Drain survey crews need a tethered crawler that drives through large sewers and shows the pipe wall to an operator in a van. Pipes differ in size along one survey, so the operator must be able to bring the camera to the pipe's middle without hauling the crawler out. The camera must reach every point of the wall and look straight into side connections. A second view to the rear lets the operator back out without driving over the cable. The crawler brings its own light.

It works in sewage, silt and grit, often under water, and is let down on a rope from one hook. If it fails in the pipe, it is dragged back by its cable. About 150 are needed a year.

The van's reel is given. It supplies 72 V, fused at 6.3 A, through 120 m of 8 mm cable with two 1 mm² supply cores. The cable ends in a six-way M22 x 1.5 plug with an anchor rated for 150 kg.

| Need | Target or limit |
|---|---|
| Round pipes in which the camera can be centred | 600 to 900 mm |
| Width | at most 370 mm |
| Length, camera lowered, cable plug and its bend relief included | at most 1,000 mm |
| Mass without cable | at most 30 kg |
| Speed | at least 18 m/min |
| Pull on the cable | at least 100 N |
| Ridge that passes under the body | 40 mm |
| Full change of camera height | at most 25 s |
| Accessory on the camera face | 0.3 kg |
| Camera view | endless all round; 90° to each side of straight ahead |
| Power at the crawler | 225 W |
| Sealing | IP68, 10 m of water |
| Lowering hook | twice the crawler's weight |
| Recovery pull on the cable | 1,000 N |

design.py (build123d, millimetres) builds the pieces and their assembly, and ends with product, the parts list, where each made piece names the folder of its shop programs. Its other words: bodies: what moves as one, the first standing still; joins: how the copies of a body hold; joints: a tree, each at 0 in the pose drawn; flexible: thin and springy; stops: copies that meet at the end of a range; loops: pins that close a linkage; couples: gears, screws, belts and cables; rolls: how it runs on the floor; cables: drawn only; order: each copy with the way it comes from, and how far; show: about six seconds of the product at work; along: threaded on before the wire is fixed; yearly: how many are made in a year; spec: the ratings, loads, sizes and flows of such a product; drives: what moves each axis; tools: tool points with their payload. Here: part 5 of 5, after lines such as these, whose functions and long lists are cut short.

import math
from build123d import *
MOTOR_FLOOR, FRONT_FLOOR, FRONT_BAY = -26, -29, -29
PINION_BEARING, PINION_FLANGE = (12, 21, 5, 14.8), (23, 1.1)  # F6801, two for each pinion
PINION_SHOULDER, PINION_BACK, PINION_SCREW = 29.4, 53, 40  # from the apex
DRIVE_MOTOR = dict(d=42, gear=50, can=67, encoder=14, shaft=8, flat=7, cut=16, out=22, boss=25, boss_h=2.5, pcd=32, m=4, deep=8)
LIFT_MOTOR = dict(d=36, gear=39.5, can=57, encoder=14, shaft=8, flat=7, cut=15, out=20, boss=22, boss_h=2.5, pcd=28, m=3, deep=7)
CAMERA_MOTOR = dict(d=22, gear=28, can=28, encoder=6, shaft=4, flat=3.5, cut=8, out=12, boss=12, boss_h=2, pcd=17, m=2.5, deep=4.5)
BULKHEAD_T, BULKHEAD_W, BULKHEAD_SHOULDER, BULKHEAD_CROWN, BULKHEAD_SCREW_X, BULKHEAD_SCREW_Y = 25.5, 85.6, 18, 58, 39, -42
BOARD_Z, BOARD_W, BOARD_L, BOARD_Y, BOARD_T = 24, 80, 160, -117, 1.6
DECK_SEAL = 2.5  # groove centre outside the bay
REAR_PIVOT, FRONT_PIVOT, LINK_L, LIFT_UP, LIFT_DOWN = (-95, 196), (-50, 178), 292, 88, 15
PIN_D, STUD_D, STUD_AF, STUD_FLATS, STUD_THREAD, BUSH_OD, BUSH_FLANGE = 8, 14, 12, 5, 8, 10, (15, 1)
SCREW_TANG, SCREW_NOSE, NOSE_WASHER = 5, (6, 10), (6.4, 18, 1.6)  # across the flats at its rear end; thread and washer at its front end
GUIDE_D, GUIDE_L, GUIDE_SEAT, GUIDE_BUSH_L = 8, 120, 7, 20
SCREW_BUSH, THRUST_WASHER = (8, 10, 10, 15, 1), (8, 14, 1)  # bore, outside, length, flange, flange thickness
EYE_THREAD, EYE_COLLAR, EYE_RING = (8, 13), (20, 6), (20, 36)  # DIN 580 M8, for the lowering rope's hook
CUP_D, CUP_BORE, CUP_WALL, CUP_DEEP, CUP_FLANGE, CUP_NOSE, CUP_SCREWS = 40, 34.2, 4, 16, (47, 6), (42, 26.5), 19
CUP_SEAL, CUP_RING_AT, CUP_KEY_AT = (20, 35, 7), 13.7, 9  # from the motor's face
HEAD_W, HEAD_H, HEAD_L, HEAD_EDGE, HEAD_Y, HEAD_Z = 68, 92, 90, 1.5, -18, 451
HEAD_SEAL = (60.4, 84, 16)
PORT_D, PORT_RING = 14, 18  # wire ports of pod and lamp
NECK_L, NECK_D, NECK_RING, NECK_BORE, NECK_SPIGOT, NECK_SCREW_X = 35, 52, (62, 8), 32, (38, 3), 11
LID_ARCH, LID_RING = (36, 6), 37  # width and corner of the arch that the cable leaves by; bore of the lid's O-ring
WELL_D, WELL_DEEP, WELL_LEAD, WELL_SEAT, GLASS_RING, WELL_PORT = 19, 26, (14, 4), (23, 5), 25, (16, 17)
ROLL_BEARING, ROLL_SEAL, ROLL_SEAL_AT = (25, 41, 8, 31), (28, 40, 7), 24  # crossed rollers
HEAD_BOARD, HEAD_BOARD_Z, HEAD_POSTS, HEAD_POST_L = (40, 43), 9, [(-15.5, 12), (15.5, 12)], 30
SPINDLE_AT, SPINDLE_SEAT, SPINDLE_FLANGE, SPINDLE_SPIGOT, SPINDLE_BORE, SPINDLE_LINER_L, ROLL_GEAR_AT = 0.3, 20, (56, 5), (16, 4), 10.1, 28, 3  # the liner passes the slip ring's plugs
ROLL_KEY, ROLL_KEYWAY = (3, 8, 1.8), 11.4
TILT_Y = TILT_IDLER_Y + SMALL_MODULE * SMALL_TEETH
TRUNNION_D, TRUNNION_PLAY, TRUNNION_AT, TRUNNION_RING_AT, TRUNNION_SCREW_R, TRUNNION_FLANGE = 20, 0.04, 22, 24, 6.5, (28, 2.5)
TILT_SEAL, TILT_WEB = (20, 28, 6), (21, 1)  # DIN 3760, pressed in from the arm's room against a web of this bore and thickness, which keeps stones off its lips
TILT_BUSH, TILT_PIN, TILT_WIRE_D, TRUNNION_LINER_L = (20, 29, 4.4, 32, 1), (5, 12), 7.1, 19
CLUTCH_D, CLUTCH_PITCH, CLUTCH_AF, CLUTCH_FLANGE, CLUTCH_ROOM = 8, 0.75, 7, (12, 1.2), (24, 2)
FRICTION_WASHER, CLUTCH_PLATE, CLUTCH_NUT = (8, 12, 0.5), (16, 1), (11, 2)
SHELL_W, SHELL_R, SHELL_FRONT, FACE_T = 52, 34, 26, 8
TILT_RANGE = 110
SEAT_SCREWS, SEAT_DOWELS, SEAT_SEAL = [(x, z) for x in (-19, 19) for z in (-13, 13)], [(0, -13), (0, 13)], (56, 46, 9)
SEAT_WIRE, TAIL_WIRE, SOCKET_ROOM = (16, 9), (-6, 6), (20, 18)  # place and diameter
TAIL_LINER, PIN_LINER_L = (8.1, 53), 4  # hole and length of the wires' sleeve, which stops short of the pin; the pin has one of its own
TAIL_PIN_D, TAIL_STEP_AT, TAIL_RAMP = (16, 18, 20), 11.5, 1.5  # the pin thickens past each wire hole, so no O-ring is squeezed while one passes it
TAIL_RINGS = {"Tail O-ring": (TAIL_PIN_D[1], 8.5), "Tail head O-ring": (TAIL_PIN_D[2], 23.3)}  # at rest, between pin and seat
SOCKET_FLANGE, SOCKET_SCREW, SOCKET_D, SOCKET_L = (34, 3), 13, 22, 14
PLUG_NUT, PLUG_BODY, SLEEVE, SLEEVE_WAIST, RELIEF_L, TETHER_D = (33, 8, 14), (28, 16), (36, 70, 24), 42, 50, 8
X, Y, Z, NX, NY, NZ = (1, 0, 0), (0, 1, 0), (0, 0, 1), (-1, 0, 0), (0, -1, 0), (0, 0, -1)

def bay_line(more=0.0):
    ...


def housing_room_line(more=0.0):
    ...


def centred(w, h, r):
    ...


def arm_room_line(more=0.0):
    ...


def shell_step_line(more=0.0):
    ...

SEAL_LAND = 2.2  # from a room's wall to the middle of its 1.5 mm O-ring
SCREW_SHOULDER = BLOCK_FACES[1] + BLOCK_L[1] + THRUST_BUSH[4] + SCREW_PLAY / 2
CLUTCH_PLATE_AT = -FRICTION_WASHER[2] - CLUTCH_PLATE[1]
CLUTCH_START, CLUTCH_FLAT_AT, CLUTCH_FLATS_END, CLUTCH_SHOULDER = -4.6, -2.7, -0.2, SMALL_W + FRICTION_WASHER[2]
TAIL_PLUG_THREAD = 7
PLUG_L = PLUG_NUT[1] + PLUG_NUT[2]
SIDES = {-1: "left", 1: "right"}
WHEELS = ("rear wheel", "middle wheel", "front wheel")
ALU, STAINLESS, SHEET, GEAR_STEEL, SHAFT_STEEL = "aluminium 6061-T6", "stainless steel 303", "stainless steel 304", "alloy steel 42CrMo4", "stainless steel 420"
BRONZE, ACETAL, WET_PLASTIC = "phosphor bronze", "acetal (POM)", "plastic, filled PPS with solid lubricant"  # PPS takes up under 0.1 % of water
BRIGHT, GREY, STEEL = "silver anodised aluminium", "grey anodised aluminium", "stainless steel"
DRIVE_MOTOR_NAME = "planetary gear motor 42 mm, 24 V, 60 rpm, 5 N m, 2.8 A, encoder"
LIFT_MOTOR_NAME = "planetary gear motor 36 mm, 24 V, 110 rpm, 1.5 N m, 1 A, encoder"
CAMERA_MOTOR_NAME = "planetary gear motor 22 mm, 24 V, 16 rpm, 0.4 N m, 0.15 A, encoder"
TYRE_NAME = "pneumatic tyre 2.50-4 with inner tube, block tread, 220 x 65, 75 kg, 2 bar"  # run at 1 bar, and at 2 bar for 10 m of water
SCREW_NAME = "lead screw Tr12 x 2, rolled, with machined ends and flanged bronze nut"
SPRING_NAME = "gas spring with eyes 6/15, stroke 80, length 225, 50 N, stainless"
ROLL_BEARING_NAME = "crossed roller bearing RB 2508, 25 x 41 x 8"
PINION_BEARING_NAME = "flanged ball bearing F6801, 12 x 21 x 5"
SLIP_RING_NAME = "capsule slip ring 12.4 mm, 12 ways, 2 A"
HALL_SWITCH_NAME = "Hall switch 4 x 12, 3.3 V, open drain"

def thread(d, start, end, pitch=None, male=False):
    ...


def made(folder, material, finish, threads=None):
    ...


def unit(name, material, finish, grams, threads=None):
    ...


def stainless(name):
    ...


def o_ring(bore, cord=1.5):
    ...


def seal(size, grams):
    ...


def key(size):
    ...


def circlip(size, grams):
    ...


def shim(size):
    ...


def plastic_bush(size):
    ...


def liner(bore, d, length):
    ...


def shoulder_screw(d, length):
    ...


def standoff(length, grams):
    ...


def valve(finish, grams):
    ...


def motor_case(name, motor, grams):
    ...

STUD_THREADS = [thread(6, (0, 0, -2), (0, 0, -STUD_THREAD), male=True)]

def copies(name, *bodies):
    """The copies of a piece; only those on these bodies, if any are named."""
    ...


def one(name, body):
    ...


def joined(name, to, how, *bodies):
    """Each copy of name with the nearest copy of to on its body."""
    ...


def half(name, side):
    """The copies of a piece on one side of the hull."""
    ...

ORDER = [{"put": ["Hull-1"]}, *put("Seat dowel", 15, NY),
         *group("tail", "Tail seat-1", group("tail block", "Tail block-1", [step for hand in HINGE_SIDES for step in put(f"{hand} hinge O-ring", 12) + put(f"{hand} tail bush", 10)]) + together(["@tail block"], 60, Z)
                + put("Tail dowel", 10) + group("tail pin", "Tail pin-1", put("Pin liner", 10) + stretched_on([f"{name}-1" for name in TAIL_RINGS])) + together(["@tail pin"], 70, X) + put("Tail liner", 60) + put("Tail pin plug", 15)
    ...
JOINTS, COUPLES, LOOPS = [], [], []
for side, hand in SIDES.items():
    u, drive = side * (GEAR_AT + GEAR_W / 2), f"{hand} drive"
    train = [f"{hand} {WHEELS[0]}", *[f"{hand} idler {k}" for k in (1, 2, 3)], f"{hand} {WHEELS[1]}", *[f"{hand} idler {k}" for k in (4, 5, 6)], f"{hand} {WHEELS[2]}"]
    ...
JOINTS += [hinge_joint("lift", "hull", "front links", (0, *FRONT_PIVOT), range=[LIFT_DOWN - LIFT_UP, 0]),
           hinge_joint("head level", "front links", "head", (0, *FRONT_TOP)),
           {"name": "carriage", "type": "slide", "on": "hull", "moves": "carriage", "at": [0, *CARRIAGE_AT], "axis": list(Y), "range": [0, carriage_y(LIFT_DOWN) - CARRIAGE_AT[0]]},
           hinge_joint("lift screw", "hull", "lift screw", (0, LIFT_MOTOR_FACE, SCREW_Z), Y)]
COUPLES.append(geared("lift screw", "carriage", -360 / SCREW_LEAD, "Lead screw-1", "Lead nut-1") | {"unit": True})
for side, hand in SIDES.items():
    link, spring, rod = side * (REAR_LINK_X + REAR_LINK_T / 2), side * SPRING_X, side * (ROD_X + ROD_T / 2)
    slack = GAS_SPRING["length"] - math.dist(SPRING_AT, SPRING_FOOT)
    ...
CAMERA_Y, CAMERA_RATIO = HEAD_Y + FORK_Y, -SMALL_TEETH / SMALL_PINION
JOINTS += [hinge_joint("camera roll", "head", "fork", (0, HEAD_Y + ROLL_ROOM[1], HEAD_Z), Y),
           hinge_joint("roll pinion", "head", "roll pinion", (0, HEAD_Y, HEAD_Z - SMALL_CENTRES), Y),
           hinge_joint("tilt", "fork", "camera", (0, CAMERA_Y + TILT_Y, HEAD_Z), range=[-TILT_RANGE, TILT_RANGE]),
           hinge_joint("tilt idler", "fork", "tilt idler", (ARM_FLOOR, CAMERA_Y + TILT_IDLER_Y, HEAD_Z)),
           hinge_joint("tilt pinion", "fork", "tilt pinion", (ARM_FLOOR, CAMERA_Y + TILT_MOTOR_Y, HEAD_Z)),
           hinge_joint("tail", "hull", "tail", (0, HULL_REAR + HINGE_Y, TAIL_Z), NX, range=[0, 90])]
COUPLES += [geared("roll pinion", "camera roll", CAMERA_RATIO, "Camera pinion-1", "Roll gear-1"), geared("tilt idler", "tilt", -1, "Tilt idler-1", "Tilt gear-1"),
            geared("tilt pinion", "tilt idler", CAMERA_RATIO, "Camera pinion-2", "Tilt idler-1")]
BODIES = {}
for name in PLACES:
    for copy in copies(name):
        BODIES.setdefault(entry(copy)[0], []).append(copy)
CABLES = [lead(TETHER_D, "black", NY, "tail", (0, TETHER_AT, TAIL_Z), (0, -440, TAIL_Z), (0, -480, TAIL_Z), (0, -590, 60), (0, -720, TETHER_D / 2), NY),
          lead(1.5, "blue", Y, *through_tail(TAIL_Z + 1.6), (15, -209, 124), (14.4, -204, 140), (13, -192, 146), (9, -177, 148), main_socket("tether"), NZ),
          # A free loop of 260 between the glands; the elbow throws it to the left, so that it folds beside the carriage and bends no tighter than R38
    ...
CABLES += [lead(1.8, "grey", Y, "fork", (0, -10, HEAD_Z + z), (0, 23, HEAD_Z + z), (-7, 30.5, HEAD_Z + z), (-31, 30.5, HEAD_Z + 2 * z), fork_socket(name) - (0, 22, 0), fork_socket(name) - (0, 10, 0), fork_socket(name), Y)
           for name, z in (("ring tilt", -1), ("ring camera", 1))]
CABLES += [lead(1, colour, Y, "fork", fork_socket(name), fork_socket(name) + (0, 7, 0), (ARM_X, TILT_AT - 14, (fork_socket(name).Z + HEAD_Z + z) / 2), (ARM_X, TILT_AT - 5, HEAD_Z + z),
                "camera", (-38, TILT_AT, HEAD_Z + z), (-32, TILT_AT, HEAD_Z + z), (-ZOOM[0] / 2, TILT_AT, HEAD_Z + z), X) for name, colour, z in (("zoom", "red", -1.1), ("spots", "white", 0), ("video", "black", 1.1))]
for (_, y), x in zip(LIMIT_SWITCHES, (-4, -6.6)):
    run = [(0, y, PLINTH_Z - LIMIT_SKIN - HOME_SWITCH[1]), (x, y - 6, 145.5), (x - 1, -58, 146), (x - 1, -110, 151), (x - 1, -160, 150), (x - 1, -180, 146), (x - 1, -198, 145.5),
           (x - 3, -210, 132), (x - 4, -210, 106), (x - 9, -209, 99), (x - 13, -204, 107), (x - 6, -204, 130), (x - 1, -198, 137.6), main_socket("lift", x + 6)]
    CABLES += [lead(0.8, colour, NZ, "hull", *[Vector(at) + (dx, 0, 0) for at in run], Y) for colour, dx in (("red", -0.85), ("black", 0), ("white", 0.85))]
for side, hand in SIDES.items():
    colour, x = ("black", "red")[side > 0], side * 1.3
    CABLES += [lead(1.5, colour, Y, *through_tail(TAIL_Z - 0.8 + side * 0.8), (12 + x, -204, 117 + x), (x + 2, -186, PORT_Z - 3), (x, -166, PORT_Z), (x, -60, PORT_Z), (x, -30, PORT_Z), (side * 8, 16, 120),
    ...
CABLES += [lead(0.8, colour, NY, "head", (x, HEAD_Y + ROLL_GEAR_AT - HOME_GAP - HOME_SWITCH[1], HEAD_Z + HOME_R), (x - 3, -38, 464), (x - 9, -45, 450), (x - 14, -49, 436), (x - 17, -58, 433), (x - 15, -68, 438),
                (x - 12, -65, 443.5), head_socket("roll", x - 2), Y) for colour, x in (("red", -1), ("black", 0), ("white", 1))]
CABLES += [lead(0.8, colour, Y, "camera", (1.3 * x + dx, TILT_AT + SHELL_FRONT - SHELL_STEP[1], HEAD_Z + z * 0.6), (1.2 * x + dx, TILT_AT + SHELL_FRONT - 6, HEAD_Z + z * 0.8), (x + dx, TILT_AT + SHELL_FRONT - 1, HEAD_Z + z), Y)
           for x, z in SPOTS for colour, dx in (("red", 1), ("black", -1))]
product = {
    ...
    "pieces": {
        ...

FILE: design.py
        "Bevel pinion": unit("stock bevel gear m 1.5, 18 teeth, long hub 12 k5, D bore 8 x 7, hardened", "steel C45", "blackened steel", 36, [thread(4, (PINION_BEARING[0] / 2, 0, PINION_SCREW), (3.2, 0, PINION_SCREW))]),
        "Pinion set screw": {"bought": "ISO4026 M4x6"},
        "Pinion bearing race": unit(PINION_BEARING_NAME, "bearing steel", "ground steel", 4.8),
        "Pinion bearing ring": unit(PINION_BEARING_NAME, "bearing steel", "ground steel", 2.3),
        "Drive motor": motor_case(DRIVE_MOTOR_NAME, DRIVE_MOTOR, 702),
        "Drive motor shaft": unit(DRIVE_MOTOR_NAME, "steel C45", "steel", 12),
        "Drive motor screw": stainless("ISO4762 M4x25"),
        "Bulkhead": made("bulkhead", ALU, BRIGHT),
        "Bulkhead dowel": stainless("ISO2338 4x10"),
        "Bulkhead liner": liner(6, 7, BULKHEAD_T),
        "Bulkhead screw": stainless("ISO4762 M4x50"),
        "Rib screw": stainless("ISO4762 M4x25"),
        "Board post": standoff(BOARD_Z - MOTOR_FLOOR, 8),
        "Main board": made("main_board", "FR4", "green plastic"),
        "Brake relay": unit("power relay for boards, 24 V coil, 2 changeover contacts 8 A, 29 x 12.7 x 15.7", "plastic", "black plastic", 13),
        "Board screw": stainless("ISO4762 M3x6"),
        "Converter": unit("DC-DC converter, half brick, 36 to 75 V in, 24 V 12.5 A out, 300 W, isolated", "aluminium", "black plastic", 110),
        "Converter screw": stainless("ISO4762 M3x16"),
        "Brake resistor": unit("power resistor 10 ohm, 100 W, TO-247, insulated back", "plastic", "black plastic", 6),
        "Resistor screw": stainless("ISO4762 M3x10"),
        "Hub extension": made("hub_extension", ALU, BRIGHT),
        "Rim half": made("rim_half", ALU, BRIGHT),
        "Tyre": unit(TYRE_NAME, "rubber", "black rubber", 720),
        "Inner tube": unit(TYRE_NAME, "butyl rubber", "black rubber", 130) | {"flexible": True},
        "Rim screw": stainless("ISO4762 M5x16"),
        "Wheel washer": unit("large washer 8.4 x 22 x 2, A2", "stainless steel 304", STEEL, 5),
        "Wheel bolt": stainless("ISO7380 M8x16"),
        "Middle rim": made("middle_rim", ALU, "dark grey anodised aluminium"),
        "Middle tyre": made("middle_tyre", "rubber NR", "black rubber"),
        "Deck": made("deck", ALU, "dark grey anodised aluminium"),
        "Deck O-ring": o_ring(bay_line(DECK_SEAL).outer_wire().length / math.pi - 2, 2),
        "Deck dowel": stainless("ISO2338 4x10"),
        "Deck screw": stainless("ISO7380 M4x16"),
        "Notch screw": stainless("ISO4762 M4x12"),
        "Hull valve": valve("brass", 9),
        "Lift dowel": stainless("ISO2338 4x10"),
        "Lift housing": made("lift_housing", ALU, BRIGHT),
        "Housing O-ring": o_ring(housing_room_line(SEAL_LAND).outer_wire().length / math.pi - 1.5, 1.5),
        "Housing screw": stainless("ISO4762 M4x14"),
        "Cable gland": unit("brass cable gland M12 x 1.5, cable 4 to 7 mm, IP68", "brass", "nickel-plated", 14, [thread(12, (0, 0, 0), (0, 0, -6), 1.5, True)]),
        "Motor cup": made("motor_cup", ALU, BRIGHT),
        "Cup O-ring": o_ring(CUP_D - 2.65),
        "Cup screw": stainless("ISO4762 M3x12"),
        "Cup seal": seal(CUP_SEAL, 9),
        "Lift motor": motor_case(LIFT_MOTOR_NAME, LIFT_MOTOR, 409),
        "Lift motor shaft": unit(LIFT_MOTOR_NAME, "steel C45", "steel", 11),
        "Lift motor screw": stainless("ISO4762 M3x10"),
        "Coupling": made("coupling", SHAFT_STEEL, STEEL),
        "Coupling set screw": stainless("ISO4026 M4x6"),
        "Coupling slider": made("coupling_slider", BRONZE, "bronze"),
        "Lead screw": unit(SCREW_NAME, "stainless steel 304", STEEL, 95, [thread(SCREW_NOSE[0], (0, 0, SCREW_SHOULDER), (0, 0, SCREW_SHOULDER + SCREW_NOSE[1]), male=True)]),
        "Lead nut": unit(SCREW_NAME, BRONZE, "bronze", 25),
        "Nut screw": stainless("ISO4762 M3x10"),
        "Carriage": made("carriage", "brass C360", "nickel-plated"),
        "Screw block": made("screw_block", ALU, "dark grey anodised aluminium"),
        "Screw bush": plastic_bush("8 x 10 x 10, flange 15"),
        "Thrust block": made("thrust_block", ALU, "dark grey anodised aluminium"),
        "Thrust bush": plastic_bush("8 x 10 x 7.5, flange 15"),
        "Thrust washer": shim(THRUST_WASHER),
        "Nose washer": unit("large washer ISO 7093 M6, 6.4 x 18 x 1.6, A2", "stainless steel 304", STEEL, 2.8),
        "Nose nut": stainless("ISO7040 M6"),  # tight on the screw's shoulder; with the power off, a spanner on it winds the lift down
        "Guide rod": unit(f"precision shaft 8 h6 x {GUIDE_L}, hardened stainless", SHAFT_STEEL, "ground steel", 47),
        "Guide bush": unit("plain sleeve bush 8 x 10 x 20, plastic, under-water grade", WET_PLASTIC, "dark grey plastic", 0.9),
        "Stop sleeve": unit("acetal spacer sleeve 8 x 12 x 10", ACETAL, "black plastic", 0.9),
        "Stop collar": unit("acetal spacer sleeve 8 x 12 x 4", ACETAL, "black plastic", 0.4),
        "Limit switch": unit(HALL_SWITCH_NAME, "plastic", "black plastic", 0.5),
        "Limit magnet": unit("samarium cobalt disc magnet 6 x 3", "samarium cobalt", "nickel-plated", 0.7),
        "Lifting eye": unit("eye bolt DIN580 M8, 140 kg, stainless A2", "stainless steel 304", STEEL, 47, [thread(EYE_THREAD[0], (0, 0, 0), (0, 0, -EYE_THREAD[1]), male=True)]),
        "Block screw": stainless("ISO4762 M5x25"),
        "Lift rail": made("lift_rail", ALU, BRIGHT),
        "Rail screw": stainless("ISO4762 M4x16"),
        "Rear link": made("rear_link", ALU, BRIGHT),
        "Front link": made("front_link", ALU, BRIGHT),
        "Long stud": made("long_stud", STAINLESS, STEEL, STUD_THREADS),
        "Short stud": made("short_stud", STAINLESS, STEEL, STUD_THREADS),
        "Rear link bush": plastic_bush("8 x 10 x 7.5, flange 15"),
        "Front link bush": plastic_bush("8 x 10 x 10, flange 15"),
        "Pivot washer": unit("large washer ISO 7093 M4, 4.3 x 12 x 1, A2", "stainless steel 304", STEEL, 0.8),
        "Pivot screw": stainless("ISO7380 M4x8"),
        "Bar washer": unit("large washer ISO 7093 M4, 4.3 x 12 x 1, A2", "stainless steel 304", STEEL, 0.8),
        "Bar screw": stainless("ISO7380 M4x8"),
        "Cross bar": made("cross_bar", STAINLESS, STEEL),
        "Push rod": made("push_rod", SHEET, STEEL),
        "Rod foot bush": plastic_bush("8 x 10 x 8, flange 15"),
        "Rod head bush": plastic_bush("14 x 16 x 8, flange 22"),
        "Rod pin": shoulder_screw(PIN_D, 8),
        "Spring top pin": shoulder_screw(6, 6),
        "Spring foot pin": shoulder_screw(6, 12),
        "Spring spacer": unit("nylon spacer sleeve 6.2 x 10 x 5.5", "PA6", "black plastic", 0.3),
        "Gas spring tube": unit(SPRING_NAME, "stainless steel 304", "black paint", 66),
        "Gas spring rod": unit(SPRING_NAME, "stainless steel 304", "chrome", 31),
        "Head block": made("head_block", ALU, BRIGHT),
        "Bracket screw": stainless("ISO7380 M3x6"),
        "Neck": made("neck", ALU, "polished aluminium"),
        "Neck O-ring": o_ring(NECK_SPIGOT[0] + 0.6),
        "Cable cap": made("cable_cap", ALU, GREY),
        "Neck screw": stainless("ISO4762 M4x50"),
        "Elbow gland": unit("elbow cable gland M12 x 1.5, 90 degrees, cable 4 to 7 mm, IP68", "PA6", "black plastic", 7, [thread(12, (0, 0, 0), (0, 0, -6), 1.5, True)]),
        "Lid O-ring": o_ring(LID_RING),
        "Cap lid": made("cap_lid", ALU, GREY),
        "Lid screw": stainless("ISO10642 M2.5x10"),
        "Pod": made("pod", ALU, BRIGHT),
        "Pod screw": stainless("ISO4762 M3x45"),
        "Head valve": valve("black plastic", 7),
        "Lamp housing": made("lamp_housing", ALU, BRIGHT),
        "Lamp screw": stainless("ISO4762 M4x40"),
        "Port O-ring": o_ring(PORT_RING),
        "Rear bezel": made("rear_bezel", ALU, BRIGHT),
        "Front bezel": made("front_bezel", ALU, BRIGHT),
        "Lamp bezel": made("lamp_bezel", ALU, BRIGHT),
        "Bezel screw": stainless("ISO10642 M2.5x10"),
        "Window": unit("sapphire window 30 x 3", "glass", "clear", 8.4),
        "Window O-ring": o_ring(GLASS_RING),
        "Rear camera": unit("camera module 12 V 1 W, lens 2.8 mm, 105 degrees", "plastic", "black plastic", 12),
        "LED board": made("led_board", "FR4", "white plastic"),
        "Thermal pad": unit("thermal pad 22.6 x 0.25, adhesive on both sides, insulating, 1.5 W/mK, die-cut", "silicone", "grey rubber", 0.2),
        "Roll housing": made("roll_housing", ALU, BRIGHT),
        "Head O-ring": o_ring(centred(*HEAD_SEAL).outer_wire().length / math.pi - 1.5, 1.5),
        "Head dowel": stainless("ISO2338 4x10"),
        "Head screw": stainless("ISO4762 M4x20"),
        "Roll bearing race": unit(ROLL_BEARING_NAME, "bearing steel", "ground steel", 29),
        "Roll bearing ring": unit(ROLL_BEARING_NAME, "bearing steel", "ground steel", 21),
        "Clamp ring": made("clamp_ring", ALU, BRIGHT),
        "Clamp screw": stainless("ISO10642 M2.5x8"),
        "Roll seal": seal(ROLL_SEAL, 9),
        "Motor plate": made("motor_plate", ALU, BRIGHT),
        "Plate screw": stainless("ISO10642 M3x10"),
        "Plate dowel": stainless("ISO2338 3x8"),
        "Home switch": unit(HALL_SWITCH_NAME, "plastic", "black plastic", 0.5),
        "Camera motor": motor_case(CAMERA_MOTOR_NAME, CAMERA_MOTOR, 92),
        "Camera motor shaft": unit(CAMERA_MOTOR_NAME, "steel C45", "steel", 2),
        "Roll motor screw": stainless("ISO10642 M2.5x8"),
        "Tilt motor screw": stainless("ISO10642 M2.5x8"),
        "Camera pinion": made("camera_pinion", STAINLESS, STEEL),
        "Clutch hub": made("clutch_hub", STAINLESS, STEEL, [thread(CLUTCH_D, (0, 0, CLUTCH_START), (0, 0, CLUTCH_PLATE_AT), CLUTCH_PITCH, True)]),
        "Friction washer": unit("friction washer 8 x 12 x 0.5, dry sintered bronze", "sintered bronze", "bronze", 0.2),
        "Clutch plate": made("clutch_plate", SHEET, STEEL),
        "Disc spring": unit("disc spring DIN 2093 B, 16 x 8.2 x 0.6, 410 N", "spring steel 51CrV4", "phosphated, dark grey", 0.7) | {"flexible": True},
        "Clutch nut": unit("slotted round panel nut M8x0.75, 11 wide, 2 thick, brass", "brass", "brass", 0.7, [thread(CLUTCH_D, (0, 0, 0), (0, 0, CLUTCH_NUT[1]), CLUTCH_PITCH)]),  # set on a torque gauge
        "Slip ring stator": unit(SLIP_RING_NAME, "plastic", "black plastic", 8),
        "Slip ring rotor": unit(SLIP_RING_NAME, "plastic", "black plastic", 4),
        "Slip ring screw": stainless("ISO4762 M2.5x5"),
        "Head post": standoff(HEAD_POST_L, 5),
        "Head board": made("head_board", "FR4", "green plastic"),
        "Spindle": made("spindle", SHAFT_STEEL, STEEL),
        "Rotor sleeve": unit("silicone tube 7.5 x 12 x 8", "silicone", "black rubber", 0.6),
        "Spindle liner": liner(9, 10, SPINDLE_LINER_L),
        "Roll gear": made("roll_gear", "brass C360", "brass"),
        "Home magnet": unit("neodymium disc magnet 3 x 2, N42", "neodymium", "nickel-plated", 0.1),
        "Roll key": key(ROLL_KEY),
        "Spindle circlip": circlip("20 x 1.2, groove 19 x 1.3", 1.3),
        "Spindle O-ring": o_ring(SPINDLE_SPIGOT[0] + 0.6),
        "Fork screw": stainless("ISO10642 M3x12"),
        "Fork": made("fork", ALU, BRIGHT),
        "Arm cover": made("arm_cover", ALU, BRIGHT),
        "Arm O-ring": o_ring(arm_room_line(SEAL_LAND).outer_wire().length / math.pi - 1.5, 1.5),
        "Arm screw": stainless("ISO10642 M2.5x8"),
        "Fork board": made("fork_board", "FR4", "green plastic"),
        "Tilt seal": seal(TILT_SEAL, 4),
        "Tilt bush": made("tilt_bush", BRONZE, "bronze"),
        "Tilt gear": made("tilt_gear", SHAFT_STEEL, STEEL),
        "Hollow trunnion": made("hollow_trunnion", SHAFT_STEEL, STEEL),
        "Trunnion liner": liner(6, 7, TRUNNION_LINER_L),
        "Trunnion screw": stainless("ISO4762 M2.5x20"),
        "Trunnion O-ring": o_ring(TRUNNION_D - 2.65),
        "Tilt pin": {"bought": "ISO2338 5x12"},
        "Tilt stop pin": stainless("ISO2338 3x8"),
        "Tilt idler": made("tilt_idler", "brass C360", "brass"),
        "Camera shell": made("camera_shell", ALU, BRIGHT),
        "Zoom module": unit("zoom camera module 10 x, 2 megapixels, 12 V 3 W", "plastic", "black plastic", 75),
        "Zoom screw": stainless("ISO4762 M2.5x8"),
        "Face O-ring": o_ring(shell_step_line(SEAL_LAND - 0.2).outer_wire().length / math.pi - 1.5, 1.5),
        "Camera face": made("camera_face", ALU, BRIGHT),
        "Face screw": stainless("ISO10642 M2.5x14"),
        "LED spot": unit("potted LED spot 9 mm, 12 V 1 W", "aluminium", "white plastic", 1.5),
        "Camera bezel": made("camera_bezel", ALU, GREY),
        "Tail seat": made("tail_seat", ALU, BRIGHT),
        "Seat O-ring": o_ring(centred(*SEAT_SEAL).outer_wire().length / math.pi - 2, 2),
        "Seat dowel": stainless("ISO2338 4x10"),
        "Seat screw": stainless("ISO4762 M5x25"),
        "Tail pin": made("tail_pin", STAINLESS, STEEL),
        **{name: o_ring(d - 2.65) for name, (d, _) in TAIL_RINGS.items()},
        "Tail dowel": stainless("ISO2338 3x8"),
        "Left tail bush": made("left_tail_bush", ACETAL, "black plastic"),
        "Right tail bush": made("right_tail_bush", ACETAL, "black plastic"),
        "Left hinge O-ring": o_ring(TAIL_PIN_D[0], 2),
        "Right hinge O-ring": o_ring(TAIL_PIN_D[1], 2),
        "Tail pin plug": unit("screw plug M12 x 1 with collar and sealing coat, A2", "stainless steel 304", STEEL, 12, [thread(12, (0, 0, 0), (0, 0, -TAIL_PLUG_THREAD), 1, True)]),
        "Tail liner": liner(6, 8, TAIL_LINER[1]),
        "Pin liner": liner(6, 8, PIN_LINER_L),
        "Tail block": made("tail_block", ALU, BRIGHT),
        "Socket O-ring": o_ring(SOCKET_ROOM[0] + 0.6),
        "Tether socket": unit("keyed flange socket, 6 ways, 10 A, IP68, M22 x 1.5", "stainless steel 316", STEEL, 55, [thread(SOCKET_D, (0, 0, SOCKET_FLANGE[1]), (0, 0, SOCKET_FLANGE[1] + SOCKET_L), 1.5, True)]),
        "Socket screw": stainless("ISO10642 M3x10"),
        "Tether plug": unit("keyed cable plug, 6 ways, 10 A, IP68, with aramid anchor for 150 kg", "stainless steel 316", "chrome", 120,
                                [thread(SOCKET_D, (0, 0, 0), (0, 0, SOCKET_L - 1), 1.5), thread(PLUG_BODY[0], (0, 0, PLUG_L), (0, 0, PLUG_L + PLUG_BODY[1]), 1.5, True)]),
        "Plug sleeve": made("plug_sleeve", STAINLESS, "chrome"),
        "Bend relief": unit("rubber bend relief for 8 mm cable", "rubber", "black rubber", 12),
    },
    "bodies": BODIES,
    "joins": [*joined("Idler pin", "Hull", "press"), *joined("Idler bearing cup", "Idler", "press"), *joined("Inner bearing race", "Hull", "press"), *joined("Outer bearing race", "Side cover", "press"),
              *joined("Axle seal", "Side cover", "press"), *joined("Pinion bearing race", "Bulkhead", "press"), *joined("Middle tyre", "Middle rim", "glue"),
              *joined("Bulkhead dowel", "Hull", "press"), *joined("Deck dowel", "Hull", "press"), *joined("Seat dowel", "Hull", "press"), *joined("Lift dowel", "Deck", "press"), *joined("Head dowel", "Head block", "press"),
              *joined("Cup seal", "Motor cup", "press"), *joined("Screw bush", "Screw block", "press"), *joined("Rear link bush", "Rear link", "press"), *joined("Front link bush", "Front link", "press"),
              *joined("Rod foot bush", "Push rod", "press"), *joined("Rod head bush", "Push rod", "press"), *joined("Guide bush", "Carriage", "press"), *joined("Stop sleeve", "Guide rod", "press"),
              *joined("Stop collar", "Guide rod", "press"), *joined("Thrust bush", "Thrust block", "press"), *joined("Limit switch", "Deck", "glue"), *joined("Limit magnet", "Carriage", "glue"),
              *joined("Rear camera", "Pod", "glue"), *[[copy, "Pod-1" if k < 3 else "Lamp housing-1", "glue"] for k, copy in enumerate(copies("Thermal pad"))], *joined("LED board", "Thermal pad", "glue"),
              *joined("Roll seal", "Roll housing", "press"), *joined("Rotor sleeve", "Spindle", "press"), *joined("Slip ring rotor", "Rotor sleeve", "press"), *joined("Clutch hub", "Camera motor shaft", "glue"),
              *joined("Plate dowel", "Roll housing", "press"), *joined("Home switch", "Motor plate", "glue"), *joined("Home magnet", "Roll gear", "glue"), *joined("Tilt stop pin", "Fork", "press"),
              *joined("Tilt seal", "Fork", "press"), *joined("Tilt bush", "Fork", "press"), *joined("Tilt pin", "Fork", "press"), *joined("LED spot", "Camera face", "glue"), *joined("Bend relief", "Plug sleeve", "snap"),
              *joined("Brake relay", "Main board", "glue"), *joined("Bulkhead liner", "Bulkhead", "glue"), *joined("Spindle liner", "Spindle", "glue"), *joined("Trunnion liner", "Hollow trunnion", "glue"), *joined("Tail liner", "Tail seat", "glue"),
              *joined("Pin liner", "Tail pin", "glue"), *joined("Tail dowel", "Tail seat", "press"), *joined("Left tail bush", "Tail block", "press"), *joined("Right tail bush", "Tail block", "press"),
              *[link for stud_name in ("Long stud", "Short stud") for to, body in (("Lift rail", "hull"), ("Head block", "head")) for link in joined(stud_name, to, "glue", body)]],  # studs: thread locker; relay: solder
    "joints": JOINTS,
    "loops": LOOPS,
    "couples": COUPLES,
    "stops": [*[{"joint": "tail", "at": at, "between": ["Tail block-1", "Tail seat-1"]} for at in (0, 90)],
              {"joint": "lift", "at": 0, "between": ["Carriage-1", "Stop collar-1"]}, {"joint": "lift", "at": LIFT_DOWN - LIFT_UP, "between": ["Carriage-1", "Stop sleeve-1"]},
              *[{"joint": "tilt", "at": at, "between": ["Tilt idler-1", "Tilt stop pin-1"]} for at in (-TILT_RANGE, TILT_RANGE)]],
    "rolls": {"along": list(Y), "wheels": [[joint, one("Tyre", f"{hand} {wheel}")] for hand in SIDES.values() for joint, wheel in ((f"{hand} drive", WHEELS[0]), (f"{hand} {WHEELS[2]}", WHEELS[2]))]},
    "drives": [*[{"joint": f"{hand} drive", "by": [half("Drive motor", side)[0], one("Drive motor shaft", f"{hand} motor")], "rated": 8.8, "peak": 11, "speed": 180} for side, hand in SIDES.items()],
               {"joint": "lift", "by": ["Lift motor-1", "Lift motor shaft-1"], "rated": 27, "peak": 37, "speed": 3.7},  # folded, where the head asks 14 N m; upright it gives 18, and lowering against the gas springs asks 6
               {"joint": "camera roll", "by": ["Camera motor-1", "Camera motor shaft-1"], "rated": 0.8, "peak": 1.3, "speed": 38},
               {"joint": "tilt", "by": ["Camera motor-2", "Camera motor shaft-2"], "rated": 0.65, "peak": 1.1, "speed": 38}],
    "tools": [{"on": "Camera face-1", "at": [0, CAMERA_Y + TILT_Y + SHELL_FRONT + FACE_T, HEAD_Z], "payload_kg": 0.3}],  # a clip-on laser scale
    #   12 V, 1 A: regulator on the head board, for both cameras and the LED spots. 3.3 V: a regulator on each board, for controller, encoders and sensors.
    #   Above 26.5 V a chopper on the main board puts the brake resistor across the 24 V, which takes 70 W of braking or of being winched back; a TVS takes the spikes.
    # Drive motors (2.8 A, cut at 3.5 A): a DRV8874 each. Lift motor (1 A, cut at 1.36 A): a DRV8871. All are on the main board; each encoder goes to the controller in its motor's six-core lead.
    # The main board measures the converter's 24 V current; at 8.3 A the controller lowers the cut of both drive motors, which keeps the crawler under 225 W.
    # The brake relay's resting contacts short each drive motor. Its coil is fed only while a drive key is held and the 24 V is above 22 V; the drivers are switched off before it lets go.
    # Roll and tilt motor (0.15 A, cut at 0.24 A): a DRV8871 each on the head board, the tilt's through the slip ring. No axis has a holding brake: the lift's screw locks itself, and gear drag holds the others.
    # Nothing moves at power-up or when the stop is released: each axis runs only while its key on the console is held, and that key must first have been seen free.
    # The lift keeps its count while the power is off. Two Hall switches under the deck, whose leads share the lift motor's plug, set the count anew and stop the carriage 1 mm short of each stop.
    # The camera is centred on command, also after a clutch has slipped: the tilt runs to its stop at rated current (its seals take a fifth of that), the roll to the Hall switch, whose lead shares the roll motor's plug.
    # Five LED boards (24 V, 120 mA, 300 lm each): a MOSFET on the head board dims them; white leads through the ports of pod and lamp housing.
    # Zoom camera (supply, video pair, serial pair for zoom and focus) and LED spots (joined to one pair beside it; a MOSFET of their own): through slip ring, fork board and hollow trunnion. Rear camera: through the pod's port.
    # A switch on the head board puts one camera on the tether's video pair, whose return has a core of its own and meets ground on the head board.
    # Hull and head are each filled to 0.5 bar and have a pressure sensor on their board; the head's air reaches fork and camera through the spindle's air hole and the hollow trunnion.
    # The inclinometer sits on the main board. Both boards share one RS-485 bus with the console; a watchdog stops all motors when it falls silent.
    # The stop button, on the reel, cuts the 72 V and with it every drive. The head cable's contacts pass the glands before they go into their housings; it has an in-line plug under the cap's lid.
    "cables": CABLES,
    "order": ORDER,
    "show": [{"move": {"lift": -70}, "seconds": 1.5}, {"light": True, "seconds": 0.3}, {"move": {"roll": 350}, "seconds": 1.5}, {"move": {"lift": 0}, "seconds": 1.5},
             {"move": {"tilt": 80, "camera roll": 90}, "seconds": 1}, {"move": {"tilt": 0, "camera roll": 360}, "seconds": 1.5}],
    "spec": {"grams": 25000, "volts": 72, "watts": 225, "ip": 68,
             "loads": [{"on": "Lifting eye-1", "newtons": 520, "way": list(Z)}]},  # twice its weight, on the lowering rope
}
